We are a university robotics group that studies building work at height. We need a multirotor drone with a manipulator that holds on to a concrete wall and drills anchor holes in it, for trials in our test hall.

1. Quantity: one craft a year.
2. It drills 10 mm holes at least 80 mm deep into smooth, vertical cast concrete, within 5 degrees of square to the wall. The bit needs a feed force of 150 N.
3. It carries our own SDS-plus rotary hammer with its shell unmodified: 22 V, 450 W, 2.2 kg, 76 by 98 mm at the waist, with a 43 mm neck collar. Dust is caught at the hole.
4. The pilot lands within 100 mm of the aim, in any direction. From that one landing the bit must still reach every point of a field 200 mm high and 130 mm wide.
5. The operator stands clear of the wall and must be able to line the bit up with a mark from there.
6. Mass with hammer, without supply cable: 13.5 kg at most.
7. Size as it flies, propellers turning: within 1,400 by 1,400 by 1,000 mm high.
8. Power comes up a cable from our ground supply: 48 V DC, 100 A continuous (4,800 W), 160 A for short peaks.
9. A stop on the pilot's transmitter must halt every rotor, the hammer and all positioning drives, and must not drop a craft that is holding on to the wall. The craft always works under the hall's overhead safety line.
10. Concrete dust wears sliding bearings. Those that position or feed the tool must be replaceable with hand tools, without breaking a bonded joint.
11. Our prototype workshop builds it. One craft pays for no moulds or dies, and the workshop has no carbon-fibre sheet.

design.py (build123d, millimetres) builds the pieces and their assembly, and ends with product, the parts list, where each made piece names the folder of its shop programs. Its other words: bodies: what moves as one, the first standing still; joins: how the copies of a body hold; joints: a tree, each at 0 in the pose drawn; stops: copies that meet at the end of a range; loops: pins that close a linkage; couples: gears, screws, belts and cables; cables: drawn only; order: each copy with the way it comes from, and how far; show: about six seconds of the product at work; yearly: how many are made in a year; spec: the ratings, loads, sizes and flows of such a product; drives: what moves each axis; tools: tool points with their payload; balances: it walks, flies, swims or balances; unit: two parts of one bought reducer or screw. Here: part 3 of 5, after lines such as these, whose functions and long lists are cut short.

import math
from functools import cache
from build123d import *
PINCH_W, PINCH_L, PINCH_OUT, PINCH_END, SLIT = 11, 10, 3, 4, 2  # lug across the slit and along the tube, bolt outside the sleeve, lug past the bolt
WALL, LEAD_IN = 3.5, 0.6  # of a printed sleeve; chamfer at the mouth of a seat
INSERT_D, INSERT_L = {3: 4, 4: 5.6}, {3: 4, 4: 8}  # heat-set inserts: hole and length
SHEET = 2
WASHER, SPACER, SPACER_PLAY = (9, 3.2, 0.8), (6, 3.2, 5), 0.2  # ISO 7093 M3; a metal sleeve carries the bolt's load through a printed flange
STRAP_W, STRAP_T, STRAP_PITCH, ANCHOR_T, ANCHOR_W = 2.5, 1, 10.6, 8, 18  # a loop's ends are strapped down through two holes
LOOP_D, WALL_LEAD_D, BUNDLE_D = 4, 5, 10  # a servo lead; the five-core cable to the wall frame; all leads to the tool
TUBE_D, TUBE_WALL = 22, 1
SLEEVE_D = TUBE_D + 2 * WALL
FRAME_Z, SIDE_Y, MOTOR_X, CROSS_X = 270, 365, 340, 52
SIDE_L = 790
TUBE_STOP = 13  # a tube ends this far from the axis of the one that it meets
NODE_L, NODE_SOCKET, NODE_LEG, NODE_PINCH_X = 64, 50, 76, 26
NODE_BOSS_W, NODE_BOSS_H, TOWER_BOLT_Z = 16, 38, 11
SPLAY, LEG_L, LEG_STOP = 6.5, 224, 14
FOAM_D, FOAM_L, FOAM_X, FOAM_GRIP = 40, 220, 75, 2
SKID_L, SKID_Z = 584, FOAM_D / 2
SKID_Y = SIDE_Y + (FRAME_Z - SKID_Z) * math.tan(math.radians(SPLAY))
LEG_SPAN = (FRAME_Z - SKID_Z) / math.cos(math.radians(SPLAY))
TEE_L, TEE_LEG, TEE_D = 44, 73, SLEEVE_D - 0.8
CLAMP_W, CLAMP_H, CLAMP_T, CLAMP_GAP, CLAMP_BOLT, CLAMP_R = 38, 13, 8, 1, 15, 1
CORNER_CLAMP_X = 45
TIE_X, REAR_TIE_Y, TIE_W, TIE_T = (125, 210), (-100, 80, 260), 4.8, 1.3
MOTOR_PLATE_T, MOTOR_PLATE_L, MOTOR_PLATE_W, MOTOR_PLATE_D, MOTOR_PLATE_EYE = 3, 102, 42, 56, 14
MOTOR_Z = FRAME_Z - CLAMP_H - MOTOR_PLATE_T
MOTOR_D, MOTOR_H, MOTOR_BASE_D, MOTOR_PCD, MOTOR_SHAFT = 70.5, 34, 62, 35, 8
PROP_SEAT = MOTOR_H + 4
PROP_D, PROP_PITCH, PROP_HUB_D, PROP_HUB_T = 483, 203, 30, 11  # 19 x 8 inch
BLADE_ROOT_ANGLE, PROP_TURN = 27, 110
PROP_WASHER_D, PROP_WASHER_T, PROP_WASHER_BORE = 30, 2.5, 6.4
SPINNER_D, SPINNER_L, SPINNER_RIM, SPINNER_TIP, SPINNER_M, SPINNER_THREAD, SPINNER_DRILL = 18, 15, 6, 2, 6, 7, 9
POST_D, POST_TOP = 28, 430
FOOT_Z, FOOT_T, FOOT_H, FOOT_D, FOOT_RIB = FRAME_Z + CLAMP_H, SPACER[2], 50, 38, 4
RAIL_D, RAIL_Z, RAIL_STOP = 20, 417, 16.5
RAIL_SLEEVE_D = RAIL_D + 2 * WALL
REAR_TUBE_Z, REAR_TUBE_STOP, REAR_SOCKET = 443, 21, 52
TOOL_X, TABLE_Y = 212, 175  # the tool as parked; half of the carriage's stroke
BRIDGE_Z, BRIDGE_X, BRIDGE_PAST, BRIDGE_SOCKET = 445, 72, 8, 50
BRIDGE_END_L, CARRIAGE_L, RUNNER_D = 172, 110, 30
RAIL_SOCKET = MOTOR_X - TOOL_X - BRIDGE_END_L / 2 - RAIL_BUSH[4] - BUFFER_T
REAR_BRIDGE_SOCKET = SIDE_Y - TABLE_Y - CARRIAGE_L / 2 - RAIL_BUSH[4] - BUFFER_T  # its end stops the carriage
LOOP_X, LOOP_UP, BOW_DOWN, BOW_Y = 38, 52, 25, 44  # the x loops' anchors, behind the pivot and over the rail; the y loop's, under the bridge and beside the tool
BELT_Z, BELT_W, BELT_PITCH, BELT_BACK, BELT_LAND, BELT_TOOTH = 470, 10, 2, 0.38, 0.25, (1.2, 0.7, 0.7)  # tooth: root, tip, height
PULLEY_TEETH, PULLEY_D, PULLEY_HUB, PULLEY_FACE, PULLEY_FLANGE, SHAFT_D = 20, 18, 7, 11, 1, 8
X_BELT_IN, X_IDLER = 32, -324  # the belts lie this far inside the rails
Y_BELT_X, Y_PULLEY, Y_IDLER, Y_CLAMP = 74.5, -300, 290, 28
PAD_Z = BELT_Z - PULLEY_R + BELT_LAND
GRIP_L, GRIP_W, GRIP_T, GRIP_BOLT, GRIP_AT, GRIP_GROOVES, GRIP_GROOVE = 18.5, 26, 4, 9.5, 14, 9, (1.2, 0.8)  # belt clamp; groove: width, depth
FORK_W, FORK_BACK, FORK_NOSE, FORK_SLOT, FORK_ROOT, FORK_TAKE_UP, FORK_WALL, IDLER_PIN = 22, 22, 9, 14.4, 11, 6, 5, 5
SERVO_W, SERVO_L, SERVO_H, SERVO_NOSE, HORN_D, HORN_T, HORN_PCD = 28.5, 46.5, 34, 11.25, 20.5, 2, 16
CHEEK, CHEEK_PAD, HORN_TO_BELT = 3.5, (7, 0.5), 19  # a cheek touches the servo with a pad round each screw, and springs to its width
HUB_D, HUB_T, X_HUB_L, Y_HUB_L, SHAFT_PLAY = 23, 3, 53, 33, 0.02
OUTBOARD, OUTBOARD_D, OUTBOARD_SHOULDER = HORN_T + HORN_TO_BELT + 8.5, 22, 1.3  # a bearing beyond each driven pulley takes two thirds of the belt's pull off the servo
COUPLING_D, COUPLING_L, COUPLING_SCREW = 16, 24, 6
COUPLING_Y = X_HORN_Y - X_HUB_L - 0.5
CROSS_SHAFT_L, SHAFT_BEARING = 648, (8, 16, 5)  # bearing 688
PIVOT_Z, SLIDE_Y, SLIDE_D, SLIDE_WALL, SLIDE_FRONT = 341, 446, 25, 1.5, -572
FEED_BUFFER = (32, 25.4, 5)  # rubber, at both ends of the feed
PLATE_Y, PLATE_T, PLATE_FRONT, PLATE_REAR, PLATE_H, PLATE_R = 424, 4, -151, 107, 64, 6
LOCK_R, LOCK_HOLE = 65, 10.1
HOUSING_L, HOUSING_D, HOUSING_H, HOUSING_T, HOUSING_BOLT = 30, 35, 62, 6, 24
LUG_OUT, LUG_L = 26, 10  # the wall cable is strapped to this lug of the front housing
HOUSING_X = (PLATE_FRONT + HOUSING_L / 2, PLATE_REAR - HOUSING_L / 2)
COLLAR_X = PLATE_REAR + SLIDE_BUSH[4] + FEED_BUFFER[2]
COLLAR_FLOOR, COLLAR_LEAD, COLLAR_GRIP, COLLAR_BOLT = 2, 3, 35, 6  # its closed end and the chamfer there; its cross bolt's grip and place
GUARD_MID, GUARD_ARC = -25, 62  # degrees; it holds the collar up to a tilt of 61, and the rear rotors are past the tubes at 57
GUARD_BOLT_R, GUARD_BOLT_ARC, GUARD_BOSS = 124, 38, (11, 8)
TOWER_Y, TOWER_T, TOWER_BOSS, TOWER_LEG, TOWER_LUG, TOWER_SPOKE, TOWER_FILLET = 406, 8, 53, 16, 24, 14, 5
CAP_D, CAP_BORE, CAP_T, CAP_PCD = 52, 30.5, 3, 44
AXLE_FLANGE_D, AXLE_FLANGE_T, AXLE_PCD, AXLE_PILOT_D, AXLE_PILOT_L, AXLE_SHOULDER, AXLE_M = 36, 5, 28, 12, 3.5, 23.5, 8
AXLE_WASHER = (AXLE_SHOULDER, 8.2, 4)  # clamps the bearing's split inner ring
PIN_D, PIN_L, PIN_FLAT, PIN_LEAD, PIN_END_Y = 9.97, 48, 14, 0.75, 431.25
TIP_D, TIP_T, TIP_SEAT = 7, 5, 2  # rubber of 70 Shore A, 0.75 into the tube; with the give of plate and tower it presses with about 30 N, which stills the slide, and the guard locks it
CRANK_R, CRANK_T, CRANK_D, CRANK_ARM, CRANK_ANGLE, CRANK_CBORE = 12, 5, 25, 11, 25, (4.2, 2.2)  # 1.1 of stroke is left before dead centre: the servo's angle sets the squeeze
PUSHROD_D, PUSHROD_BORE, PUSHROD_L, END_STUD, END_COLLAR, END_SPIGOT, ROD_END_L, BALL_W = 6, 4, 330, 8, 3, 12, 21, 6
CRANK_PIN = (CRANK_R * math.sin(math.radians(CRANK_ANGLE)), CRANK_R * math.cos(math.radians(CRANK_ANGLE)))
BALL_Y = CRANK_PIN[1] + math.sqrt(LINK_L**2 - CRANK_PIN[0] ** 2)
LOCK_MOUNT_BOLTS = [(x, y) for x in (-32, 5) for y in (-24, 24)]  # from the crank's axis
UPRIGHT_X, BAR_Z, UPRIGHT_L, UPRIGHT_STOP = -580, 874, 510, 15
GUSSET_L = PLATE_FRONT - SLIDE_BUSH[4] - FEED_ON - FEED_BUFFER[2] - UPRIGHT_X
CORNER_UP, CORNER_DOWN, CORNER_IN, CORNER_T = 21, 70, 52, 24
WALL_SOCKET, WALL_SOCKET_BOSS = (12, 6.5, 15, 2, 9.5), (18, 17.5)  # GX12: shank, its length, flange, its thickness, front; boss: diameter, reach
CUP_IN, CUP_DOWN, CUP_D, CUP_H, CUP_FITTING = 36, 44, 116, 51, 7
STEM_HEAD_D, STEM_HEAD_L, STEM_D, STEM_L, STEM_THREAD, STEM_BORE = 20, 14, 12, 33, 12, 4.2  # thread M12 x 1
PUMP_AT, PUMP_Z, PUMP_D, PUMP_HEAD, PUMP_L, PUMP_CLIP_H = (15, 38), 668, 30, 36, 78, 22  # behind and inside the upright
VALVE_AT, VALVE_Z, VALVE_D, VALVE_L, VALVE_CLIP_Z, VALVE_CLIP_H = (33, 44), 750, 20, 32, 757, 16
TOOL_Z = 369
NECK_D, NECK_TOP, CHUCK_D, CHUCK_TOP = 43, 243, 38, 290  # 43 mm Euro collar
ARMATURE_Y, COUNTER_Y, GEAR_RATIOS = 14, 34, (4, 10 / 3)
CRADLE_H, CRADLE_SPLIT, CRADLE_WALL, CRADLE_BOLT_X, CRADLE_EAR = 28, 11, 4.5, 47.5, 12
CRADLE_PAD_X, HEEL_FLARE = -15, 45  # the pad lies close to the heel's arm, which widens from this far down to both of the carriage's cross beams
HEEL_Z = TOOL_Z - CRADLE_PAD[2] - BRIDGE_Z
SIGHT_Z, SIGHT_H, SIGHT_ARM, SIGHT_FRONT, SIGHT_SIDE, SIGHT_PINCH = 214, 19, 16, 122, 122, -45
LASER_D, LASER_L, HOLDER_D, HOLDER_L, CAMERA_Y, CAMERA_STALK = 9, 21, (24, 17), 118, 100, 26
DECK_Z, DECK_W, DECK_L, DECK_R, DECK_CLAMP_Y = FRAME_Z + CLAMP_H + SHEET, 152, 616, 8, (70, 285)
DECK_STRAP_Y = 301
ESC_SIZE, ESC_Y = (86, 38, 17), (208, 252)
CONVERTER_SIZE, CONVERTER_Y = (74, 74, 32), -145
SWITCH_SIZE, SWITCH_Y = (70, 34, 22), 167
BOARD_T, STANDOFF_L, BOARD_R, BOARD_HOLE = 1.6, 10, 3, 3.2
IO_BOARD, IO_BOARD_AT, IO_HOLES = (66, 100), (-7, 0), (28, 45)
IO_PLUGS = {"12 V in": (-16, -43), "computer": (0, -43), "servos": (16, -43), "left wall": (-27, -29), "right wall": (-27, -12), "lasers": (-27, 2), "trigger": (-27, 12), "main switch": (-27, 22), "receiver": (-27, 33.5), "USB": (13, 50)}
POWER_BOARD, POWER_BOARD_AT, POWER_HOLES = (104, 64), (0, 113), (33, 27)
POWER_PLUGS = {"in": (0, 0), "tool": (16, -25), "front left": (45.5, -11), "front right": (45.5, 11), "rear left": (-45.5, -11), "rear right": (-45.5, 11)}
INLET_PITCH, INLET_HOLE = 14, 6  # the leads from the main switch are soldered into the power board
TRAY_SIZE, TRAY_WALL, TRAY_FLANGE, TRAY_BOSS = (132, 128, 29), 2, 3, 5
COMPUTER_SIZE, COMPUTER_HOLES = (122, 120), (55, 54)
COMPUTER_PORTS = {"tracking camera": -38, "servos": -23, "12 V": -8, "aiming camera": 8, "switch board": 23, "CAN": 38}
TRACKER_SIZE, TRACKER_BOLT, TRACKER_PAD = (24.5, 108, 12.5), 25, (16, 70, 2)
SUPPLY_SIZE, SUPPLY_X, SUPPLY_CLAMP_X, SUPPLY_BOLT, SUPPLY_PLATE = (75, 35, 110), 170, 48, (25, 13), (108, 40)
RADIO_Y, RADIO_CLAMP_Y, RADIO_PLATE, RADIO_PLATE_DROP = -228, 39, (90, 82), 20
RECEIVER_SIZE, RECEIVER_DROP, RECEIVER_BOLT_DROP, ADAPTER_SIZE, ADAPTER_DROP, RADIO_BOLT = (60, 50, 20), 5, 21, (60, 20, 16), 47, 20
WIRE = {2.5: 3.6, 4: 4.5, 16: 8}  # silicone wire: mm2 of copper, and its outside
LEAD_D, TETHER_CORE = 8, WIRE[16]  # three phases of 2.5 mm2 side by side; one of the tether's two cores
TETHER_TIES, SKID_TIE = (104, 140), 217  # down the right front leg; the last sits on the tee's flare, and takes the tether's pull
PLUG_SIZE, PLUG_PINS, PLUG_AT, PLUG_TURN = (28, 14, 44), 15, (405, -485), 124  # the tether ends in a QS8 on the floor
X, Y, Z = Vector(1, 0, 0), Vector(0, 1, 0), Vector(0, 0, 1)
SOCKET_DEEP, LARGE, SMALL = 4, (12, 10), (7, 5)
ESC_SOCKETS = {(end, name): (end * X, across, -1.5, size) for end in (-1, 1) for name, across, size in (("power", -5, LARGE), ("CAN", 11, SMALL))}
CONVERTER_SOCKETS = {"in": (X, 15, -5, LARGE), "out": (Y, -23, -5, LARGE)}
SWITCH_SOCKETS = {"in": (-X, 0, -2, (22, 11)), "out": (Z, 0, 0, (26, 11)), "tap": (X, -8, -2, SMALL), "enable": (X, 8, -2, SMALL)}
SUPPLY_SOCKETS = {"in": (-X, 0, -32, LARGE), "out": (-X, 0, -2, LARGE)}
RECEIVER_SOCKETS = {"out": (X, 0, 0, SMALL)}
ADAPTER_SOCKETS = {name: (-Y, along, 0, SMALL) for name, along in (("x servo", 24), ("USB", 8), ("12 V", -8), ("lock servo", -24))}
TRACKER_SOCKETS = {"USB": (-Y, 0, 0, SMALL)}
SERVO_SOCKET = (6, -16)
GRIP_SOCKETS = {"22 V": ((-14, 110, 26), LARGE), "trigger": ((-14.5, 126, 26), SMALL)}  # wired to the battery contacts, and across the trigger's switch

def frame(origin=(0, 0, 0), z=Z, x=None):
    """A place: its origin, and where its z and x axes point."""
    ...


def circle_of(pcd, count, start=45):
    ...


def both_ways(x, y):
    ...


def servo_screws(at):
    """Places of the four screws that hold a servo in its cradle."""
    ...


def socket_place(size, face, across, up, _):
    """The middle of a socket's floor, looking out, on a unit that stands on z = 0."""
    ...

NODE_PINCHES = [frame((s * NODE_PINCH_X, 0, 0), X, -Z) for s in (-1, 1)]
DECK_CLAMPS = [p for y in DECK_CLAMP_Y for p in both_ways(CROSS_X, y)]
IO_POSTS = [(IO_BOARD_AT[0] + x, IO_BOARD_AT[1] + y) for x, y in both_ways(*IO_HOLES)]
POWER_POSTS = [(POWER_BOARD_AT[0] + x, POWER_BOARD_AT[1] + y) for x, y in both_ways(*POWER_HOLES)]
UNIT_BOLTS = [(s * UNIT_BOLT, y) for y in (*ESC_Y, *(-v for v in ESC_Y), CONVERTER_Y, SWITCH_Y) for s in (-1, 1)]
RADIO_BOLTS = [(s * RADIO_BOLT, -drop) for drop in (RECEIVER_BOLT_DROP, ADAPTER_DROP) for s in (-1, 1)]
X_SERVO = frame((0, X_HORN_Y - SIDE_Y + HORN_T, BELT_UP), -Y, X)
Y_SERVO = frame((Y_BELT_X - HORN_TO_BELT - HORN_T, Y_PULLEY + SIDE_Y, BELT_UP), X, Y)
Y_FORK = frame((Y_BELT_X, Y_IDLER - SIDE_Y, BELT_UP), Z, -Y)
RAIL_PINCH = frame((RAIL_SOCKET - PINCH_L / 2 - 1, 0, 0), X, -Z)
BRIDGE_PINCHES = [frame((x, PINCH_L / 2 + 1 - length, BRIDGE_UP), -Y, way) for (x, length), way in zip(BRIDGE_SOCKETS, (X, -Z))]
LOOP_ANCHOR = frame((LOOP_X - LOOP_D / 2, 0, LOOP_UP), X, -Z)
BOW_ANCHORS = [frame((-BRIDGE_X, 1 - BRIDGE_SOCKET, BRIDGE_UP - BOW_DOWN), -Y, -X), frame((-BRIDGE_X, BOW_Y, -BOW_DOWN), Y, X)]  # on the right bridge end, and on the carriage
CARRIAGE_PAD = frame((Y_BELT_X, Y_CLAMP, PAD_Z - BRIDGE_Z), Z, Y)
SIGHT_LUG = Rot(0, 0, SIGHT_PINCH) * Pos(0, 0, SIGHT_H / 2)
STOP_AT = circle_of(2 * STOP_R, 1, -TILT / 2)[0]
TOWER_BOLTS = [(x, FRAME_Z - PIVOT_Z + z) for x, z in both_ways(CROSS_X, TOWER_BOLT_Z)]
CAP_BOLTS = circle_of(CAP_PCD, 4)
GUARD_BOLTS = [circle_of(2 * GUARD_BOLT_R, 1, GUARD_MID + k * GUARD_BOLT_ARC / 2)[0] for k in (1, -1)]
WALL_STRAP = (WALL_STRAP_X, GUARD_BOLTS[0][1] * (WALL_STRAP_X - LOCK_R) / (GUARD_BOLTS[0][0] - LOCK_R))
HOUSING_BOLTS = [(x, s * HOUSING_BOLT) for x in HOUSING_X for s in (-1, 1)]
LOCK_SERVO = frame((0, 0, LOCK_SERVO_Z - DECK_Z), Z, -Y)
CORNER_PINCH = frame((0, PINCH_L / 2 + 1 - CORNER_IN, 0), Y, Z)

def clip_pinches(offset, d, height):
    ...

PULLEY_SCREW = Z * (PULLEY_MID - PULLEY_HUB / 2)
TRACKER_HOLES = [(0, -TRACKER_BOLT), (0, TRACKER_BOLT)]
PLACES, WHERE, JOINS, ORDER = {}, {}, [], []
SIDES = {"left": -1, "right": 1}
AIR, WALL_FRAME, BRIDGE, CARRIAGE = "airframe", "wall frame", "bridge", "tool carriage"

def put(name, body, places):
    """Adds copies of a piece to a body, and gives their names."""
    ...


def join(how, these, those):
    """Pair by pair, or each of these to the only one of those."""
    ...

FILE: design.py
def come(names, way, travel, own=False):
    """Steps for copies that come from one way; own: that way is given in each copy's own axes."""
    steps = {}
    for name in names:
        d = (WHERE[name] * Pos(way)).position - WHERE[name].position if own else way
        steps.setdefault(tuple(round(v, 5) + 0 for v in d), []).append(name)
    return [{"put": group, "from": list(d), "travel": travel} for d, group in steps.items()]


def aside(name, steps, way, travel):
    return [{"group": name, "steps": steps}, {"put": [f"@{name}"], "from": list(way), "travel": travel}]


def screws(d, length, body, places, kind="Thread lock screw"):
    """Rotors and hammer shake the craft, so a screw has thread lock, unless a nut locks it or it goes into an ABS case."""
    return come(put(f"{kind} M{d}x{length}", body, places), Z, length + 2, True)


def bolts(d, length, grip, body, places, kind="Screw"):
    """Screws at these places, and a locknut on each behind the grip."""
    return screws(d, length, body, places, kind) + come(put(f"Locknut M{d}", body, [at * Pos(0, 0, -grip) * Rot(180, 0, 0) for at in places]), Z, 8, True)


def pinch_bolts(body, places, sleeve_d):
    return bolts(3, 16, PINCH_W, body, [at * frame((sleeve_d / 2 + PINCH_OUT, PINCH_W / 2, 0), Y) for at in places])


def inserts(d, body, places, host, travel=None):
    names = put(f"Insert M{d}", body, places)
    join("press", names, host)  # knurled, and melted in with a hot iron
    return come(names, Z, travel or INSERT_L[d] + 2, True)


def bushes(name, body, places, host):
    names = put(name, body, places)
    join("press", names, host)
    return come(names, Z, 25, True)


def upside_down(places):
    return [at * Rot(180, 0, 0) for at in places]


def tube_clamps(places, tube, below="Tube clamp", above="Tube clamp"):
    """Both halves at each place, on a tube along the place's x."""
    lower, upper = put(below, AIR, places), put(above, AIR, upside_down(places))
    join("clamp", lower + upper, tube * 2 if len(tube) > 1 else tube)
    return come(lower, -Z, 20, True) + come(upper, -Z, 20, True)


def clamp_holes(places, above):
    """Where the screws of these clamps bear on a plate of that thickness."""
    return [at * Pos(0, s * CLAMP_BOLT, CLAMP_H + above) for at in places for s in (-1, 1)]


def plate_clamps(places, tube):
    """Clamps that are drawn shut from below, so that a plate can be screwed on top and taken off by itself."""
    return tube_clamps(places, tube, above="Tapped clamp") + screws(3, 20, AIR, clamp_holes(upside_down(places), 0))


def turned_out(s):
    """For pieces that are drawn for the right side and turned round for the left."""
    return Rot(0, 0, 90 - 90 * s)


# ---- H-frame, legs and skids
CROSS_L = 2 * (SIDE_Y - TUBE_STOP)
cross_tubes = put("Cross tube", AIR, [frame((x, -CROSS_L / 2, FRAME_Z), Y) for x in (-CROSS_X, CROSS_X)])
ORDER += come(cross_tubes, Y, 10)
nodes, side_tubes, legs = {}, {}, {}
for side, s in SIDES.items():
    places = [Pos(x, s * SIDE_Y, FRAME_Z) * turned_out(s) for x in (-CROSS_X, CROSS_X)]
    leg_axes = [at * Rot(SPLAY, 0, 0) for at in places]
    nodes[s] = put("Leg node", AIR, places)
    side_tubes[s] = put("Side tube", AIR, frame((-SIDE_L / 2, s * SIDE_Y, FRAME_Z), X))
    legs[s] = put("Leg", AIR, [at * Pos(0, 0, -LEG_STOP - LEG_L) for at in leg_axes])
    tees = put("Skid tee", AIR, [at * Pos(0, 0, -LEG_SPAN) for at in leg_axes])
    skid = put("Skid", AIR, frame((-SKID_L / 2, s * SKID_Y, SKID_Z), X))
    sleeves = put("Skid sleeve", AIR, [frame((k * FOAM_X, s * SKID_Y, SKID_Z), k * X) for k in (-1, 1)])
    for how, these, those in (("glue", nodes[s], cross_tubes), ("clamp", nodes[s], side_tubes[s]), ("glue", legs[s], nodes[s]), ("glue", tees, legs[s]), ("glue", tees, skid), ("press", sleeves, skid)):
        join(how, these, those)
    ORDER += come(nodes[s], s * Y, 45) + come(side_tubes[s], -X, 500) + pinch_bolts(AIR, [at * lug for at in places for lug in NODE_PINCHES], SLEEVE_D)
    for at, node in zip(places, nodes[s]):
        ORDER += inserts(4, AIR, [at * frame((0, TOWER_Y - SIDE_Y, z), Y) for z in (-TOWER_BOLT_Z, TOWER_BOLT_Z)], [node])
    ORDER += come(legs[s], -Z, 70, True) + come(tees, -Z, 70, True) + come(skid, -X, 380) + come(sleeves, Z, FOAM_L + 5, True)

# ---- Corners: motor, clamps, post
CORNERS = {"front left": (-1, -1), "front right": (-1, 1), "rear left": (1, -1), "rear right": (1, 1)}
POST_L = POST_TOP - FOOT_Z - FOOT_T
posts, motors, last_steps = {}, {}, []
for corner, (i, j) in CORNERS.items():
    at, rotor = Pos(i * MOTOR_X, j * SIDE_Y, 0), f"{corner} rotor"
    down = at * frame(Z * MOTOR_Z, -Z)
    fixed = [put(f"Motor {part}", AIR, down)[0] for part in ("base", "bearings", "stator", "windings")]
    turning = [put(f"Motor {part}", rotor, down)[0] for part in ("bell", "magnets")]
    motors[corner] = [fixed[2], turning[0]]
    clamps = [at * Pos(k * CORNER_CLAMP_X, 0, FRAME_Z) for k in (-1, 1)]
    plate = put("Motor plate", AIR, at * Pos(0, 0, MOTOR_Z))
    foot, posts[corner] = put("Post foot", AIR, at * Pos(0, 0, FOOT_Z)), put("Post", AIR, at * Pos(0, 0, FOOT_Z + FOOT_T))
    join("glue", posts[corner], foot)
    ORDER += tube_clamps(clamps, side_tubes[j])
    ORDER += aside(f"{corner} motor", [{"put": plate}, *come(fixed + turning, -Z, 20), *screws(4, 8, AIR, [at * Pos(x, y, MOTOR_Z + MOTOR_PLATE_T) for x, y in circle_of(MOTOR_PCD, 4)])], -Z, 30)
    ORDER += come(foot, Z, 20) + come(put("Spacer", AIR, clamp_holes(clamps, 0)), Z, 10) + come(put("Washer M3", AIR, clamp_holes(clamps, FOOT_T)), Z, 5)
    ORDER += bolts(3, 40, WASHER[2] + FOOT_T + 2 * CLAMP_H + MOTOR_PLATE_T, AIR, clamp_holes(clamps, FOOT_T + WASHER[2])) + come(posts[corner], Z, 55)
    propeller = put("Propeller CCW" if i == j else "Propeller CW", rotor, at * Pos(0, 0, MOTOR_Z - PROP_SEAT - PROP_HUB_T / 2) * Rot(0, 0, PROP_TURN))
    washer = put("Propeller washer", rotor, down * Pos(0, 0, PROP_SEAT + PROP_HUB_T))
    spinner = put("Spinner nut", rotor, down * Pos(0, 0, PROP_SEAT + PROP_HUB_T + PROP_WASHER_T))
    last_steps += come(propeller, -Z, 25) + come(washer, -Z, 15) + come(spinner, -Z, 10)
    last_steps += screws(3, 5, rotor, [WHERE[spinner[0]] * frame((0, k * (SPINNER_M / 2 + 5), SPINNER_RIM / 2), k * Y) for k in (-1, 1)], "Thread lock set screw")

# ---- Deck and electrics
deck_clamps = [frame((x, y, FRAME_Z), Z, Y) for x, y in DECK_CLAMPS]
deck = put("Deck", AIR, Pos(0, 0, DECK_Z - SHEET))
escs = put("Speed controller", AIR, [Pos(0, s * y, DECK_Z) for s in (-1, 1) for y in ESC_Y])
units = escs + put("Converter 12 V", AIR, Pos(0, CONVERTER_Y, DECK_Z)) + put("Main switch", AIR, Pos(0, SWITCH_Y, DECK_Z))
BOARD_Z = DECK_Z + STANDOFF_L
lock_at = Pos(LOCK_R, 0, DECK_Z) * LOCK_SERVO
lock_servo = put("Servo case", AIR, lock_at) + put("Servo horn", "crank", lock_at * Rot(0, 0, -CRANK_ANGLE))
lock_mount = aside("lock servo", [{"put": put("Lock mount", AIR, Pos(LOCK_R, 0, DECK_Z))}, *come(lock_servo, Z, 40), *screws(2.5, 6, AIR, servo_screws(lock_at))], Z, 20)
under_deck = [cross_tubes[x > 0] for x, _ in DECK_CLAMPS[:4]]
ORDER += tube_clamps(deck_clamps[:4], under_deck, below="Tapped clamp") + plate_clamps(deck_clamps[4:], under_deck) + lock_mount[:1]
ORDER += aside("deck", [{"put": deck}, *come(units + put("Standoff", AIR, [Pos(x, y, DECK_Z) for x, y in IO_POSTS + POWER_POSTS]), Z, 20),
                        *screws(3, 6, AIR, [frame((x, y, DECK_Z - SHEET), -Z) for x, y in UNIT_BOLTS + IO_POSTS + POWER_POSTS]),
                        *come(put("Switch board", AIR, Pos(*IO_BOARD_AT, BOARD_Z)) + put("Power board", AIR, Pos(*POWER_BOARD_AT, BOARD_Z)), Z, 20),
                        *screws(3, 6, AIR, [Pos(x, y, BOARD_Z + BOARD_T) for x, y in IO_POSTS + POWER_POSTS]),
                        *lock_mount[1:], *bolts(3, 10, 3 + SHEET, AIR, [Pos(LOCK_R + x, y, DECK_Z + 3) for x, y in LOCK_MOUNT_BOLTS])], Z, 40)
TRAY_Z = FRAME_Z - CLAMP_H
COMPUTER_Z = TRAY_Z - TRAY_SIZE[2] + TRAY_WALL + TRAY_BOSS
tray = put("Computer tray", AIR, Pos(0, 0, TRAY_Z))
tracker_at = frame((-TRAY_SIZE[0] / 2, 0, TRAY_Z - TRAY_SIZE[2] / 2), -X, Z)
ORDER += aside("computer", [{"put": tray}, *inserts(3, AIR, [Pos(x, y, COMPUTER_Z) for x, y in both_ways(*COMPUTER_HOLES)], tray),
                            *come(put("Camera pad", AIR, tracker_at), -X, 10), *come(put("Tracking camera", AIR, tracker_at * Pos(0, 0, TRACKER_PAD[2])), -X, 10),
                            *screws(3, 8, AIR, [tracker_at * frame((x, y, -TRAY_WALL), -Z) for x, y in TRACKER_HOLES]),
                            *come(put("Computer board", AIR, Pos(0, 0, COMPUTER_Z)) + put("Computer cooler", AIR, Pos(0, 0, COMPUTER_Z)), Z, 30),
                            *screws(3, 6, AIR, [Pos(x, y, COMPUTER_Z + BOARD_T) for x, y in both_ways(*COMPUTER_HOLES)])], -Z, 30)
ORDER += screws(3, 20, AIR, clamp_holes(deck_clamps[:4], SHEET)) + screws(3, 6, AIR, clamp_holes(deck_clamps[4:], SHEET)) + screws(3, 8, AIR, clamp_holes(upside_down(deck_clamps[:4]), TRAY_FLANGE))
supply_at = Pos(SUPPLY_X, SIDE_Y, DECK_Z)
supply_clamps = [Pos(SUPPLY_X + k * SUPPLY_CLAMP_X, SIDE_Y, FRAME_Z) for k in (-1, 1)]
supply = put("Tool supply", AIR, supply_at) + put("Tool supply lamp", AIR, supply_at * frame((-20, -SUPPLY_SIZE[1] / 2, 34), -Y))
ORDER += plate_clamps(supply_clamps, side_tubes[1])
ORDER += aside("tool supply", [{"put": put("Supply plate", AIR, supply_at * Pos(0, 0, -SHEET))}, *come(supply, Z, 10), *screws(3, 6, AIR, [supply_at * frame((x, y, -SHEET), -Z) for x, y in both_ways(*SUPPLY_BOLT)])], Z, 20)
ORDER += screws(3, 6, AIR, clamp_holes(supply_clamps, SHEET))

# ---- Table
BRIDGE_L, RAIL_L, REAR_L = 2 * (SIDE_Y + BRIDGE_PAST), 2 * (MOTOR_X - RAIL_STOP), 2 * (SIDE_Y - REAR_TUBE_STOP)


def belt_grips(body, pad):
    """The inserts of a belt pad, and its two clamps with their screws."""
    places = [pad * Pos(x, y, 0) for x, y in both_ways(GRIP_AT, GRIP_BOLT)]
    clamps = put("Belt clamp", body, [pad * Pos(k * GRIP_AT, 0, 0) for k in (-1, 1)])
    return places, clamps, come(clamps, Z, 3) + screws(3, 8, body, [at * Pos(0, 0, GRIP_T) for at in places])


def tensioner(name, body, at):
    """An idler in its fork, the screw that draws it, and the nut that locks that screw to the anchor."""
    axle, fork = at * frame(z=Y), put("Idler fork", body, at)
    idler = put("Idler", name, axle) + put("Idler core", body, axle)
    pin = put("Idler pin", body, axle * Pos(0, 0, -FORK_W / 2))
    join("glue", pin, fork)
    steps = [{"put": fork}, *inserts(4, body, [at * frame((-FORK_ROOT, 0, 0), X)], fork, 25), *come(idler, X, 25, True), *come(pin, Z, 25, True)]
    jam_nut = put("Jam nut", body, at * frame((-FORK_BACK - FORK_TAKE_UP, 0, 0), X, Y))
    return idler, aside(name, steps, Z, 30) + come(jam_nut, Z, 20) + screws(4, 20, body, [at * frame((-FORK_BACK - FORK_TAKE_UP - FORK_WALL, 0, 0), -X)], "Screw")


def pulley(body, at):
    name = put("Pulley", body, at)
    return name, screws(3, 5, body, [at * frame(PULLEY_SCREW + way * (SHAFT_D / 2 + 5 - SHAFT_PLAY / 2), way) for way in (X, Y)], "Thread lock set screw")


def servo_drive(name, hub, body, at):
    """A servo with hub and pulley; name is the body that turns."""
    horn = at * Pos(0, 0, HORN_T)
    servo = put("Servo case", body, at) + put("Servo horn", name, at)
    wheel, set_screw = pulley(name, horn * Pos(0, 0, HORN_TO_BELT) * Rot(180, 0, 0))
    steps = [{"put": servo}, *come(put(hub, name, horn), Z, 10, True), *screws(2, 6, name, [horn * Pos(x, y, HUB_T) for x, y in circle_of(HORN_PCD, 4)]), *come(wheel, -Z, 55, True), *set_screw]
    return servo, wheel, steps


def shaft_bearing(body, turning, at, host, shaft):
    """A bearing that comes into its seat along the place's z; adhesive sets both rings in line with the shaft."""
    rings = put("Shaft bearing outer ring", body, at) + put("Shaft bearing inner ring", turning, at)
    join("glue", rings, [host, shaft])
    return come(rings, Z, 7, True)


carriage_at = Pos(TOOL_X, 0, BRIDGE_Z)
tool_carriage = put("Tool carriage", CARRIAGE, carriage_at)
y_inserts, y_clamps, y_clamp_steps = belt_grips(CARRIAGE, carriage_at * CARRIAGE_PAD)
bridge_tubes = put("Bridge tube", BRIDGE, [frame((TOOL_X + x, -BRIDGE_L / 2, BRIDGE_Z), Y) for x in (-BRIDGE_X, BRIDGE_X)])
table = [{"put": tool_carriage}, *inserts(3, CARRIAGE, y_inserts, tool_carriage), *inserts(4, CARRIAGE, [carriage_at * frame((k * CRADLE_BOLT_X, CRADLE_SPLIT, 0), Y) for k in (-1, 1)], tool_carriage)]
table += bushes("Rail bush", CARRIAGE, [carriage_at * frame((x, y, 0), Y * y) for x, y in both_ways(BRIDGE_X, CARRIAGE_L / 2)], tool_carriage) + come(bridge_tubes, -Y, 450)
rear_tube = put("Rear tube", AIR, frame((MOTOR_X, -REAR_L / 2, REAR_TUBE_Z), Y))
rear_beam, belt_steps, x_clamps, idlers, y_buffers, x_buffers = come(rear_tube, Y, 10), [], {}, {}, {}, {}
for side, s in SIDES.items():
    y_buffers[s] = put("Buffer", BRIDGE, frame((TOOL_X + BRIDGE_X, s * (SIDE_Y - REAR_BRIDGE_SOCKET), BRIDGE_Z), -s * Y))
    end_at = Pos(TOOL_X, s * SIDE_Y, RAIL_Z)
    end, rail = put(f"Bridge end {side}", BRIDGE, end_at), put("Rail", AIR, frame((-RAIL_L / 2, s * SIDE_Y, RAIL_Z), X))
    x_buffers[s] = put("Buffer", AIR, [frame((k * (MOTOR_X - RAIL_SOCKET), s * SIDE_Y, RAIL_Z), -k * X) for k in (-1, 1)])
    heads = put(f"Front head {side}", AIR, Pos(-MOTOR_X, s * SIDE_Y, RAIL_Z)) + put(f"Rear head {side}", AIR, Pos(MOTOR_X, s * SIDE_Y, RAIL_Z))
    for how, these, those in (("glue", y_buffers[s], end), ("clamp" if side == "right" else "glue", end * 2, bridge_tubes), ("clamp", heads[:1], rail), ("glue", heads[1:], rail), ("glue", x_buffers[s], heads),
                              ("glue", rear_tube, heads[1:]), ("glue", heads, posts[f"front {side}"] + posts[f"rear {side}"])):
        join(how, these, those)
    x_inserts, x_clamps[s], clamp_steps = belt_grips(BRIDGE, Pos(TOOL_X, s * (SIDE_Y - X_BELT_IN), PAD_Z))
    table += come(y_buffers[s], s * Y, 150) + come(end, s * Y, 150) + inserts(3, BRIDGE, x_inserts, end)
    if side == "right":
        table += pinch_bolts(BRIDGE, [end_at * lug for lug in BRIDGE_PINCHES], RAIL_SLEEVE_D)
    table += bushes("Rail bush", BRIDGE, [end_at * frame((k * BRIDGE_END_L / 2, 0, 0), k * X) for k in (-1, 1)], end)
    table += come(rail, X, 700) + come(x_buffers[s], -Z, 40, True) + come(heads[:1], -X, 40) + pinch_bolts(AIR, [WHERE[heads[0]] * RAIL_PINCH], RAIL_SLEEVE_D)
    rear_beam += come(heads[1:], s * Y, 40)
    idlers[side], steps = tensioner(f"{side} idler", AIR, Pos(X_IDLER, s * (SIDE_Y - X_BELT_IN), BELT_Z))
    belt = put("X belt", AIR, frame((X_IDLER, s * (SIDE_Y - X_BELT_IN), BELT_Z), -Y))
    belt_steps += steps + [{"put": belt, "in_place": "wound"}] + clamp_steps
y_at = Pos(TOOL_X, -SIDE_Y, RAIL_Z) * Y_SERVO

y_servo, y_pulley, steps = servo_drive("y pulley", "Y hub", BRIDGE, y_at)
ORDER += [{"group": "y drive", "steps": steps}, {"group": "rear beam", "steps": rear_beam}]
table += [{"put": ["@y drive"], "path": [[-8, 0, 0], [0, 0, 60]]}] + screws(2.5, 6, BRIDGE, servo_screws(y_at))
table += shaft_bearing(BRIDGE, "y pulley", y_at * Pos(0, 0, OUTBOARD), "Bridge end left-1", "Y hub-1") + come(["@rear beam"], X, 40)
ORDER += aside("table", table, Z, 100)
idlers["y"], steps = tensioner("y idler", BRIDGE, Pos(TOOL_X, SIDE_Y, RAIL_Z) * Y_FORK)
y_belt = put("Y belt", BRIDGE, frame((TOOL_X + Y_BELT_X, Y_PULLEY, BELT_Z), X, Y))
ORDER += steps + [{"put": y_belt, "in_place": "wound"}] + y_clamp_steps

x_at = Pos(MOTOR_X, SIDE_Y, RAIL_Z) * X_SERVO
x_servo, x_pulley, steps = servo_drive("x shaft", "X hub", AIR, x_at)
coupling_at = frame((MOTOR_X, COUPLING_Y + COUPLING_L / 2, BELT_Z), -Y, Z)
shaft = put("Cross shaft", "x shaft", frame((MOTOR_X, COUPLING_Y - 0.5, BELT_Z), -Y))
far_pulley, set_screw = pulley("x shaft", frame((MOTOR_X, X_BELT_IN - SIDE_Y, BELT_Z), Y, -X))
shaft_steps = [{"put": shaft}, *come(put("Shaft coupling", "x shaft", coupling_at), Y, 20), *come(far_pulley, -Y, 40), *set_screw]
ORDER += shaft_bearing(AIR, "x shaft", frame((MOTOR_X, REAR_TUBE_STOP - SHAFT_BEARING[2] - SIDE_Y, BELT_Z), Y), "Rear head left-1", shaft[0])
ORDER += shaft_bearing(AIR, "x shaft", x_at * Pos(0, 0, OUTBOARD), "Rear head right-1", "X hub-1")
ORDER += [{"group": "cross shaft", "steps": shaft_steps}, {"put": ["@cross shaft"], "path": [[0, 7.5, 0], [0, 0, 70]]}]
ORDER += [{"group": "x drive", "steps": steps}, {"put": ["@x drive"], "path": [[0, 28, 0], [0, 0, 70]]}] + screws(2.5, 6, AIR, servo_screws(x_at))
ORDER += screws(3, 5, "x shaft", [coupling_at * frame((SHAFT_D / 2 + 5 - SHAFT_PLAY / 2, 0, z), X) for z in (COUPLING_SCREW, COUPLING_L - COUPLING_SCREW)], "Thread lock set screw") + belt_steps

radio_at = frame((MOTOR_X + CLAMP_H + SHEET, RADIO_Y, REAR_TUBE_Z), X, Y)
radio_clamps = [frame((MOTOR_X, RADIO_Y + k * RADIO_CLAMP_Y, REAR_TUBE_Z), X, Y) for k in (-1, 1)]
radios = put("Receiver", AIR, radio_at * Pos(0, -RECEIVER_DROP, 0)) + put("Bus adapter", AIR, radio_at * Pos(0, -ADAPTER_DROP, 0))
ORDER += plate_clamps(radio_clamps, rear_tube)
ORDER += aside("radio", [{"put": put("Radio plate", AIR, radio_at * Pos(0, 0, -SHEET))}, *come(radios, X, 10), *screws(3, 6, AIR, [radio_at * frame((x, y, -SHEET), -Z) for x, y in RADIO_BOLTS], "Screw")], X, 20)  # no thread lock near ABS
ORDER += screws(3, 6, AIR, clamp_holes(radio_clamps, SHEET))

# ---- Lock and hinges
crank_at = Pos(LOCK_R, 0, PIVOT_Z - CRANK_T) * Rot(0, 0, 90 - CRANK_ANGLE)
ORDER += come(put("Lock crank", "crank", crank_at), Z, 10) + screws(2, 6, "crank", [crank_at * Pos(x, y, CRANK_T - CRANK_CBORE[1]) for x, y in circle_of(HORN_PCD, 4)])
BALL_Z = PIVOT_Z + BALL_W / 2
lock_plates, lock_pins, pin_tips, stop_pins, slide_bushes, slide_tubes, collar_buffers, crank_balls, pin_balls = ({} for _ in range(9))
for side, s in SIDES.items():
    carriage, link, pin = f"{side} carriage", f"{side} pushrod", f"{side} pin"

    def at(point, y, way):
        """A place on this side, from the flat pieces' x and y, looking outward (1) or inward (-1)."""
        return frame((point[0], s * y, PIVOT_Z + point[1]), way * s * Y)

    tower = put(f"Hinge tower {side}", AIR, at((0, 0), TOWER_Y, 1))
    caps = put("Bearing cap", AIR, [at((0, 0), TOWER_Y, -1), at((0, 0), TOWER_Y + TOWER_T, 1)])
    bearing = put("Pivot bearing outer ring", AIR, at((0, 0), TOWER_Y, 1)) + put("Pivot bearing inner ring", carriage, at((0, 0), TOWER_Y, 1))
    stop_pins[s] = put("Stop pin", AIR, at(STOP_AT, TOWER_Y, 1))
    join("press", bearing[:1] + stop_pins[s], tower)
    steps = [{"put": tower}, *come(bearing, -s * Y, 10), *come(caps, Z, 10, True), *bolts(3, 20, TOWER_T + 2 * CAP_T, AIR, [at(p, TOWER_Y + TOWER_T + CAP_T, 1) for p in CAP_BOLTS]), *come(stop_pins[s], s * Y, 12)]
    steps += bushes("Pin bush", AIR, [at((LOCK_R, 0), TOWER_Y + TOWER_T, 1)], tower)
    steps += come(put("Slide guard", AIR, Pos(0, s * (TOWER_Y + TOWER_T), PIVOT_Z) * Rot(0, -GUARD_MID, 0) * frame(z=s * Y)), s * Y, 10)
    steps += screws(4, 16, AIR, [at(p, TOWER_Y + TOWER_T + GUARD_BOSS[1], 1) for p in GUARD_BOLTS], "Thread lock button screw")
    ORDER += aside(f"{side} tower", steps, s * Y, 20) + screws(4, 16, AIR, [at(p, TOWER_Y + TOWER_T, 1) for p in TOWER_BOLTS], "Thread lock button screw")

    pin_at = frame((LOCK_R, s * (PIN_END_Y - PIN_L), PIVOT_Z), s * Y, Z)
    lock_pins[s], pin_tips[s] = put("Lock pin", pin, pin_at), put("Pin tip", pin, pin_at * Pos(0, 0, PIN_L - TIP_SEAT))
    join("glue", pin_tips[s], lock_pins[s])
    crank_balls[s], pin_balls[s] = Vector(LOCK_R + s * CRANK_PIN[0], s * CRANK_PIN[1], BALL_Z), Vector(LOCK_R, s * BALL_Y, BALL_Z)
    way = (pin_balls[s] - crank_balls[s]).normalized()
    eyes = [frame(crank_balls[s], Z, way), frame(pin_balls[s], Z, -way)]
    pushrod = put("Pushrod", link, frame(crank_balls[s] + way * (ROD_END_L + END_COLLAR), way, Z))
    ends = put("Pushrod end", link, [eye * frame((ROD_END_L + END_COLLAR, 0, 0), -X) for eye in eyes])
    join("glue", ends, pushrod)
    steps = [{"put": pushrod}, *come(ends, Z, 15, True)]
    for eye, body in zip(eyes, ("crank", pin)):
        steps += come(put("Rod end", link, eye) + put("Rod end ball", body, eye), -X, 12, True)
    ORDER += come(lock_pins[s], s * Y, 40) + come(pin_tips[s], s * Y, 6) + aside(link, steps, Z, 15)
    for eye, body in zip(eyes, ("crank", pin)):
        ORDER += screws(3, 10, body, [eye * Pos(0, 0, BALL_W / 2)])

    lock_plates[s] = put("Lock plate", carriage, frame((0, s * PLATE_Y + (1 + s) * PLATE_T / 2, PIVOT_Z), -Y))
    axle = put("Pivot axle", carriage, at((0, 0), PLATE_Y, -1))
    housings = put("Slide housing", carriage, [frame((x, s * SLIDE_Y, PIVOT_Z), k * s * Z, k * X) for x, k in zip(HOUSING_X, (-1, 1))])
    for housing in housings:
        ORDER += [{"group": housing.lower(), "steps": [{"put": [housing]}, *bushes("Slide bush", carriage, [WHERE[housing] * frame((HOUSING_L / 2, 0, 0), X)], [housing])]}]
    slide_bushes[s] = [f"Slide bush-{len(PLACES['Slide bush']) - k}" for k in (1, 0)]
    slide_tubes[s] = put("Slide tube", WALL_FRAME, frame((SLIDE_FRONT, s * SLIDE_Y, PIVOT_Z), X))
    collar_at = frame((COLLAR_X, s * SLIDE_Y, PIVOT_Z), X)
    collar, collar_buffers[s] = put("Slide collar", WALL_FRAME, collar_at), put("Feed buffer", WALL_FRAME, collar_at * Pos(0, 0, -FEED_BUFFER[2]))
    join("glue", collar_buffers[s], collar)
    steps = [{"put": lock_plates[s]}, *come(axle, -s * Y, 10), *screws(3, 8, carriage, [at(p, PLATE_Y + PLATE_T, 1) for p in circle_of(AXLE_PCD, 4)]), *come([f"@{name.lower()}" for name in housings], s * Y, 10)]
    steps += come(slide_tubes[s], -X, 300) + bolts(4, 16, PLATE_T + HOUSING_T, carriage, [at(p, PLATE_Y, -1) for p in HOUSING_BOLTS], "Button screw")  # the tube lines up both bushes before they are bolted
    steps += come(collar_buffers[s], X, 30) + come(collar, X, 25) + bolts(3, 40, COLLAR_GRIP, WALL_FRAME, [Pos(COLLAR_X + COLLAR_BOLT, s * SLIDE_Y, PIVOT_Z + COLLAR_GRIP / 2)])
    ORDER += aside(carriage, steps, s * Y, 60) + come(put("Axle washer", carriage, at((0, 0), TOWER_Y, -1)), Z, 18, True) + come(put("Locknut M8", carriage, at((0, 0), TOWER_Y - AXLE_WASHER[2], -1)), Z, 16, True)

# ---- Wall frame; it is bonded on the slide tubes as they lie in their bushes, and pinched on its crossbar last
BAR_L = 2 * (SLIDE_Y - TUBE_STOP)
crossbar = put("Crossbar", WALL_FRAME, frame((UPRIGHT_X, -BAR_L / 2, BAR_Z), Y))
wall, gusset_buffers, cups, pinch_steps = [{"put": crossbar}], {}, {}, []
for side, s in SIDES.items():
    foot_at, corner_at = Pos(UPRIGHT_X, s * SLIDE_Y, PIVOT_Z), Pos(UPRIGHT_X, s * SLIDE_Y, BAR_Z) * turned_out(s)
    corner, upright = put("Cup corner", WALL_FRAME, corner_at), put("Upright", WALL_FRAME, foot_at * Pos(0, 0, UPRIGHT_STOP))
    gusset, gusset_buffers[s] = put("Gusset corner", WALL_FRAME, foot_at), put("Feed buffer", WALL_FRAME, foot_at * frame(X * GUSSET_L, X))
    wall_socket = put("Wall socket", WALL_FRAME, foot_at * frame(s * Y * WALL_SOCKET_BOSS[1], s * Y))
    for how, these, those in (("clamp", corner, crossbar), ("glue", corner + gusset, upright), ("glue", slide_tubes[s] + gusset_buffers[s] + wall_socket, gusset)):
        join(how, these, those)
    stem_at = frame((UPRIGHT_X - CORNER_T / 2, s * (SLIDE_Y - CUP_IN), BAR_Z - CUP_DOWN), -X)
    tee_at = stem_at * frame(-Z * STEM_L, -Z, Y)
    cups[s] = put("Cup fitting", WALL_FRAME, stem_at * Pos(0, 0, STEM_HEAD_L)) + put("Suction cup", WALL_FRAME, stem_at * Pos(0, 0, STEM_HEAD_L))
    tee, air_filter = put("Hose tee", WALL_FRAME, tee_at), put("Filter", WALL_FRAME, tee_at * Pos(0, 0, 22))
    sensor = put("Vacuum sensor", WALL_FRAME, tee_at * frame((-16, 0, 11), -X))
    join("press", air_filter + sensor, tee)  # their stems are held by push-in collets
    wall += come(corner, s * Y, 45) + come(upright, -Z, 95) + come(put("Cup stem", WALL_FRAME, stem_at), -X, 40)
    wall += come(put("Stem nut", WALL_FRAME, stem_at * frame(-Z * CORNER_T, -Z)), X, 15) + come(cups[s], -X, 12) + come(tee, X, 10) + come(air_filter, X, 12) + come(sensor, Z, 12)
    for name, away, z, d, height, parts, unit_z in (("Valve", VALVE_AT, VALVE_CLIP_Z, VALVE_D, VALVE_CLIP_H, ["Vent valve"], VALVE_Z), ("Pump", PUMP_AT, PUMP_Z, PUMP_D, PUMP_CLIP_H, ["Pump head", "Pump motor"], PUMP_Z)):
        clip_at = frame((UPRIGHT_X, s * SLIDE_Y, z), Z, Vector(away[0], -s * away[1], 0))
        holder, unit = put(f"{name} clip", WALL_FRAME, clip_at), [put(part, WALL_FRAME, Pos(UPRIGHT_X + away[0], s * (SLIDE_Y - away[1]), unit_z))[0] for part in parts]
        join("clamp", upright + unit[:1], holder)
        ORDER += [{"group": f"{side} {name.lower()}", "steps": [{"put": holder}, *come(unit, Z, 30)]}]
        wall += come([f"@{side} {name.lower()}"], -Z, 440)
        for lug, sleeve in clip_pinches(away, d, height):
            wall += pinch_bolts(WALL_FRAME, [clip_at * lug], sleeve)
    wall += come(gusset, -Z, 110) + come(gusset_buffers[s], X, 10) + come(wall_socket, s * Y, 12)
    pinch_steps += pinch_bolts(WALL_FRAME, [corner_at * CORNER_PINCH], SLEEVE_D)
ORDER += aside("wall frame", wall, -X, 130) + pinch_steps

# ---- Tool
tool_at = Pos(TOOL_X, 0, TOOL_Z)
hammer = [put(f"Hammer {part}", CARRIAGE, tool_at)[0] for part in ("shell rear", "shell front", "grip", "gear frame", "bearings", "stator")]
spindle = put("Hammer spindle", "spindle", tool_at) + put("Hammer striker", "spindle", tool_at)
armature, countershaft = put("Hammer armature", "armature", tool_at * Pos(0, ARMATURE_Y, 0)), put("Hammer countershaft", "countershaft", tool_at * Pos(0, COUNTER_Y, 0))
cradle_cap, bit = put("Cradle cap", CARRIAGE, carriage_at), put("Drill bit", "spindle", tool_at)
cradle_pad = put("Cradle pad", CARRIAGE, carriage_at * Pos(CRADLE_PAD_X, 0, HEEL_Z))
sight_at = tool_at * Pos(0, 0, SIGHT_Z)
sight = put("Sight bracket", CARRIAGE, sight_at)
sensors = put("Line laser", CARRIAGE, [sight_at * Pos(-SIGHT_FRONT, 0, SIGHT_H), sight_at * Pos(0, SIGHT_SIDE, SIGHT_H + 8)]) + put("Aiming camera", CARRIAGE, sight_at * Pos(0, CAMERA_Y, SIGHT_H + CAMERA_STALK))
dust = put("Dust bellows", CARRIAGE, tool_at) + put("Dust rim", CARRIAGE, tool_at)
for how, these, those in (("clamp", sight, hammer[3:4]), ("press", dust[:1], hammer[3:4]), ("glue", sensors, sight), ("glue", cradle_pad, tool_carriage)):
    join(how, these, those)
join("snap", bit, spindle[:1])  # the holder's sprung balls keep it, and its keys turn it
ORDER += come(cradle_pad, Z, 10) + [{"put": hammer + spindle + armature + countershaft, "path": [[0, 95, 0], [0, 0, 140]]}, {"put": cradle_cap, "path": [[0, 3, 0], [0, 0, 8], [0, 70, 0]]}]
ORDER += screws(4, 20, CARRIAGE, [carriage_at * frame((k * CRADLE_BOLT_X, CRADLE_SPLIT + CRADLE_EAR, 0), Y) for k in (-1, 1)])
ORDER += come(sight, Z, 100) + pinch_bolts(CARRIAGE, [sight_at * SIGHT_LUG], NECK_D + 2 * WALL) + come(sensors, Z, 25) + come(bit, Z, 50) + come(dust, Z, 220)

# ---- Ties, the tether's plug, and last the propellers
LEAD_REACH = (TUBE_D + LEAD_D) / 2 + 0.1
tie_places = [(side_tubes[j], [frame((i * x, j * SIDE_Y, FRAME_Z), -j * X, -j * Y) for x in TIE_X]) for i, j in ((-1, -1), (1, -1), (-1, 1))]
tie_places += [(side_tubes[1], [frame((SUPPLY_X, SIDE_Y, FRAME_Z), X, -Z)]), (rear_tube, [frame((MOTOR_X, y, REAR_TUBE_Z), -Y, X) for y in REAR_TIE_Y])]
for tube, places in tie_places:
    ties = put("Cable tie", AIR, places)
    join("tie", ties, tube)
    ORDER += [{"put": ties, "in_place": "tied"}]
TETHER_APART = TETHER_CORE / 2 + 0.1
TETHER_REACH, SKID_REACH = (math.sqrt((d / 2 + TETHER_APART) ** 2 - TETHER_APART**2) for d in (TUBE_D, TEE_D))
tether_leg = Pos(-CROSS_X, SIDE_Y, FRAME_Z) * Rot(SPLAY, 0, 0) * Rot(0, 0, -90)
tether_ties = put("Tether tie", AIR, [tether_leg * Pos(0, 0, -down) for down in TETHER_TIES]) + put("Skid tie", AIR, tether_leg * Pos(0, 0, -SKID_TIE))
join("tie", tether_ties, legs[1][:1] * 2 + ["Skid tee-3"])
STRAPS = {"Deck strap": (WALL_LEAD_D, SHEET), "Wall strap": (WALL_LEAD_D, ANCHOR_T), "Lead strap": (LOOP_D, ANCHOR_T), "Bundle strap": (BUNDLE_D, ANCHOR_T)}
anchors = [("Bundle strap", BRIDGE, "Bridge end right-1", WHERE["Bridge end right-1"] * BOW_ANCHORS[0]), ("Bundle strap", CARRIAGE, tool_carriage[0], carriage_at * BOW_ANCHORS[1])]
for side, s in SIDES.items():
    loop = "Bundle strap" if side == "right" else "Lead strap"
    anchors += [("Deck strap", AIR, deck[0], frame((-CROSS_X, s * DECK_STRAP_Y, DECK_Z), Z, Y)),
                ("Wall strap", AIR, f"Hinge tower {side}-1", frame((WALL_STRAP[0], s * TOWER_Y, PIVOT_Z + WALL_STRAP[1]), -s * Y, Z)),
                ("Wall strap", f"{side} carriage", f"Slide housing-{2 + s}", Pos(HOUSING_X[0], s * (SLIDE_Y + LUG_OUT), PIVOT_Z + ANCHOR_T / 2)),
                (loop, AIR, f"Hinge tower {side}-1", frame((LOOP_X, s * TOWER_Y, PIVOT_Z), -s * Y, Z)),
                (loop, BRIDGE, f"Bridge end {side}-1", WHERE[f"Bridge end {side}-1"] * LOOP_ANCHOR)]
for name, body, host, place in anchors:
    strap = put(name, body, place)
    join("tie", strap, [host])
    ORDER += [{"put": strap, "in_place": "tied"}]
plug_at = Pos(*PLUG_AT, PLUG_SIZE[1] / 2) * Rot(0, 0, PLUG_TURN) * frame(z=X, x=Y)
ORDER += come(put("Tether plug", WALL_FRAME, plug_at), Z, 10)
ORDER += [{"put": tether_ties, "in_place": "tied"}] + last_steps


# ---------------------------------------------------------------- Cables and hoses
# Leads that run side by side are tied to each other every 100; those ties are left off
CABLES = []
BEND, SWEEP = 6, 150  # radius in diameters, where there is room; radius of a free loop


def cable(d, *way, finish="black rubber"):
    """way: the two ends and the corners between them, which are rounded; a body's name says what carries the points after it, and a number their radius."""
    corners, radii, body, radius = [], [], AIR, BEND * d
    for item in way:
        if isinstance(item, str):
            body = item
        elif isinstance(item, int):
            radius = item
        else:
            for p in item if isinstance(item, list) else [item]:
                corners.append((body, Vector(p)))
                radii.append(radius)
    runs = [b - a for (_, a), (_, b) in zip(corners, corners[1:])]
    turns = [0, *(math.tan(math.radians(a.get_angle(b)) / 2) for a, b in zip(runs, runs[1:])), 0]
    points = [(*corners[0], runs[0])]
    for k in range(1, len(runs)):
        (body, at), into, out = corners[k], runs[k - 1].normalized(), runs[k].normalized()
        reach = turns[k] * min(radii[k], *(runs[i].length / (turns[i] + turns[i + 1] + 1e-9) for i in (k - 1, k)))
        for p, heading in ((at - into * reach, into), (at + out * reach, out)):
            if (p - points[-1][1]).length > d / 2:
                points.append((body, p, heading))
    if (corners[-1][1] - points[-1][1]).length <= d / 2:
        points.pop()
    points.append((*corners[-1], runs[-1]))
    CABLES.append({"d": d, "finish": finish, "through": [[body, [round(v, 2) for v in p], [round(v, 3) for v in heading.normalized()]] for body, p, heading in points]})


def beside(way, out):
    """The way of a lead that starts this far beside another way, and keeps its place round every corner."""
    items = [p for item in way for p in (item if isinstance(item, list) else [item])]
    middle, out, corners = [Vector(p) for p in items if not isinstance(p, (str, int))], Vector(out), []
    runs = [(b - a).normalized() for a, b in zip(middle, middle[1:])]
    for at, into, onward in zip(middle, runs[:1] + runs, runs + runs[-1:]):
        mitre = (into + onward).normalized()
        corners.append(at + out - into * out.dot(mitre) / into.dot(mitre))
        out -= 2 * mitre * out.dot(mitre)
    return [p if isinstance(p, (str, int)) else corners.pop(0) for p in items]


def pair(mm2, across, *way):
    """A red and a black wire, which start side by side in this direction."""
    for k, colour in ((1, "red"), (-1, "black")):
        cable(WIRE[mm2], *beside(way, across * k * (WIRE[mm2] / 2 + 0.1)), finish=f"{colour} rubber")


def leaves(at, run):
    """A terminal, which looks along the place's z, and the first corner in front of it."""
    return [at.position, (at * Pos(0, 0, run)).position]


def enters(at, run):
    return leaves(at, run)[::-1]


def port(copy, size, entry):
    return WHERE[copy] * socket_place(size, *entry)


def esc(corner, end, name):
    i, j = CORNERS[corner]
    return port(escs[1 + j + (i < 0)], ESC_SIZE, ESC_SOCKETS[end, name])


def servo_port(at, side):
    return at * frame((side * SERVO_SOCKET[0], SERVO_SOCKET[1], SOCKET_DEEP - SERVO_H), -Z)


io = {name: Pos(IO_BOARD_AT[0] + x, IO_BOARD_AT[1] + y, BOARD_Z + BOARD_T) for name, (x, y) in IO_PLUGS.items()}
bus = {name: Pos(POWER_BOARD_AT[0] + x, POWER_BOARD_AT[1] + y, BOARD_Z + BOARD_T) for name, (x, y) in POWER_PLUGS.items()}
computer = {name: frame((COMPUTER_SIZE[0] / 2 - SOCKET_DEEP, y, COMPUTER_Z + 8), X) for name, y in COMPUTER_PORTS.items()}
converter, main_switch, tool_supply, receiver, adapter, tracker = ({name: port(copy, size, entry) for name, entry in sockets.items()} for copy, size, sockets in (
    (units[4], CONVERTER_SIZE, CONVERTER_SOCKETS), (units[5], SWITCH_SIZE, SWITCH_SOCKETS), (supply[0], SUPPLY_SIZE, SUPPLY_SOCKETS),
    (radios[0], RECEIVER_SIZE, RECEIVER_SOCKETS), (radios[1], ADAPTER_SIZE, ADAPTER_SOCKETS), ("Tracking camera-1", TRACKER_SIZE, TRACKER_SOCKETS)))

# ---- 48 V
for k in (-1, 1):
    apart = k * TETHER_APART
    down_leg = [(tether_leg * Pos(reach, -apart, -down)).position for reach, down in ((SKID_REACH + 1, NODE_LEG - 28), (SKID_REACH + 1, NODE_LEG + 4), (TETHER_REACH, TETHER_TIES[0] - 6), (TETHER_REACH, TETHER_TIES[1] + 12), (SKID_REACH, LEG_SPAN - TEE_LEG - 4), (SKID_REACH, LEG_SPAN))]
    cable(TETHER_CORE, leaves(main_switch["in"] * Pos(-apart, 0, 0), 78 + apart), (-106 - apart, 232 + apart / 2, 250), (-CROSS_X - apart, 300 + apart / 2, 240), down_leg[:-1], 28, down_leg[-1], SWEEP, (-CROSS_X - apart, 290, 5),
          WALL_FRAME, enters(plug_at * Pos(k * PLUG_PINS / 2, 0, PLUG_SIZE[2] / 2), 60))
    cable(TETHER_CORE, leaves(main_switch["out"] * Pos(k * INLET_PITCH / 2, 0, 0), 40), enters(bus["in"] * Pos(k * INLET_PITCH / 2, 0, 0), 46.4), finish="red rubber" if k > 0 else "black rubber")
pair(4, Y, leaves(bus["front right"], 36), (100, 165, 326), (104, 215, 318), (108, 247, 300), enters(esc("front right", 1, "power"), 40))
pair(4, Y, leaves(bus["front left"], 32), (104, 80, 322), (104, -180, 318), (108, -257, 300), enters(esc("front left", 1, "power"), 40))
pair(4, Y, leaves(bus["rear right"], 38), (-88, 170, 330), enters(esc("rear right", -1, "power"), 44))
pair(4, Y, leaves(bus["rear left"], 32), (-72, 60, 322), (-72, -150, 300), enters(esc("rear left", -1, "power"), 38))
pair(2.5, X, leaves(bus["tool"], 30), (84, 96, 314), (88, 190, 312), (94, 300, 312), enters(tool_supply["in"], 28))
cable(5, leaves(main_switch["tap"], 60), (91, -60, 304), enters(converter["in"], 58))

# ---- Motor leads: three phases, tied along the side tubes, and laid flat where they enter the motor
LEAD_Z, LEAD_X, PHASE = MOTOR_Z - LEAD_D / 2 - 0.5, 90, WIRE[2.5]
for corner, (i, j) in CORNERS.items():
    inboard = j * (SIDE_Y - LEAD_REACH)
    tied = [(i * LEAD_X, inboard, FRAME_Z), (i * (TIE_X[1] + 14), inboard, FRAME_Z), (i * 252, inboard, LEAD_Z + 3)]
    if corner == "rear right":  # under the tool supply's clamps
        tied = [(LEAD_X, 290, 262), (LEAD_X + 6, SIDE_Y, LEAD_Z + 2), (SUPPLY_X - 32, SIDE_Y, LEAD_Z + 2), *((SUPPLY_X + x, SIDE_Y, FRAME_Z - LEAD_REACH) for x in (-14, 14)), (SUPPLY_X + 32, SIDE_Y, LEAD_Z + 2), (252, SIDE_Y, LEAD_Z + 2)]
    way = [leaves(esc(corner, i, "power"), LEAD_X - ESC_SIZE[0] / 2 + SOCKET_DEEP), *tied]
    phases = sorted((beside(way, (0, *out)) for out in circle_of(LEAD_D - PHASE - 0.1, 3, 90)), key=lambda corners: corners[-1].Y)
    for k, corners in enumerate(phases, -1):
        cable(PHASE, corners, *((i * x, j * SIDE_Y + k * (PHASE + 0.1), MOTOR_Z - PHASE / 2 - 0.5) for x in (278, MOTOR_X - 22)))

# ---- 12 V, and the stop
pair(2.5, X, leaves(converter["out"], 26), (-23, -84, 330), enters(io["12 V in"], 33.4))
cable(4, leaves(io["computer"], 30), (40, -58, 326), (84, -48, 315), (84, -24, 262), enters(computer["12 V"], 30))
cable(5, leaves(io["servos"], 24), SWEEP, (120, -62, 312), (250, -170, 300), (340, -230, 330), enters(adapter["12 V"], 34))
cable(2.5, leaves(io["main switch"], 26), (20, 62, 322), (66, 76, 310), enters(main_switch["enable"], 34))
cable(3, leaves(io["receiver"], 40), (10, -36, 336), SWEEP, (120, -45, 322), (260, -140, 312), (372, -165, 380), enters(receiver["out"], 36), finish="grey rubber")

# ---- CAN and USB
cable(2.5, leaves(computer["CAN"], 24), (82, 120, 268), (82, 240, 270), (80, 263, 292), enters(esc("front right", 1, "CAN"), 20), finish="white rubber")
for first, second in (("front right", "rear right"), ("rear left", "front left")):
    cable(2.5, leaves(esc(first, -1, "CAN"), 16), (-68, (esc(first, -1, "CAN").position.Y + esc(second, -1, "CAN").position.Y) / 2, 312), enters(esc(second, -1, "CAN"), 16), finish="white rubber")
cable(2.5, leaves(esc("rear right", 1, "CAN"), 18), (72, 215, 312), (82, 170, 298), (82, -60, 294), (80, -150, 288), enters(esc("rear left", 1, "CAN"), 40), finish="white rubber")
cable(3, leaves(computer["tracking camera"], 24), (81, -90, 243), (-74, -90, 243), enters(tracker["USB"], 20))
cable(3, leaves(computer["switch board"], 38), (95, 66, 262), (88, 74, 304), (40, 74, 306), enters(io["USB"] * frame(Z * 8, Y), 24))
cable(3, leaves(computer["servos"], 50), SWEEP, (150, -80, 296), (255, -158, 294), (345, -212, 326), enters(adapter["USB"], 34))

# ---- Servo bus
BEHIND = MOTOR_X + LEAD_REACH
cable(4, leaves(adapter["x servo"], 28), (385, -150, 362), (BEHIND + 6, -135, REAR_TUBE_Z - 6), *((BEHIND, y, REAR_TUBE_Z) for y in (REAR_TIE_Y[0] - 10, REAR_TIE_Y[2] + 20)), (372, 330, 450), (374, 406, 454), enters(servo_port(x_at, -1), 22))
cable(4, leaves(adapter["lock servo"], 36), SWEEP, (335, -246, 322), (240, -178, 292), (130, -20, 289), enters(servo_port(lock_at, 1), 15))


def x_loop(s, d):
    """Up the hinge tower, in an arch to the bridge end, and down its post; the arch is as long as both ends of the stroke ask."""
    tower, post = s * (TOWER_Y - d / 2), TOOL_X + LOOP_ANCHOR.position.X + d / 2
    return [*((LOOP_X, tower, z) for z in (298, PIVOT_Z, 420)), (120, s * 398, 478), BRIDGE, (205, s * 375, 497), *((post, s * SIDE_Y, z) for z in (497, RAIL_Z + LOOP_UP + 5, 440))]


cable(LOOP_D, leaves(servo_port(lock_at, -1), 15), (112, 6, 289), (114, -20, 298), (116, -150, 302), (108, -215, 326), (LOOP_X, -300, 310), (LOOP_X, -335, 298), SWEEP, *x_loop(-1, LOOP_D),
      (TOOL_X + LOOP_X, -334, 430), (212, -318, 422), enters(servo_port(y_at, 1), 32))

# ---- To the tool: five leads in one bundle, by the x loop on the right, and by a y loop that bows out ahead of the bridge
grip = {name: tool_at * frame(floor, -X) for name, (floor, _) in GRIP_SOCKETS.items()}
BOW_X, BOW_Z, BOW_ENDS = TOOL_X - BRIDGE_X, BRIDGE_Z - BOW_DOWN, (SIDE_Y + BOW_ANCHORS[0].position.Y - BUNDLE_D / 2, BOW_Y + BUNDLE_D / 2)
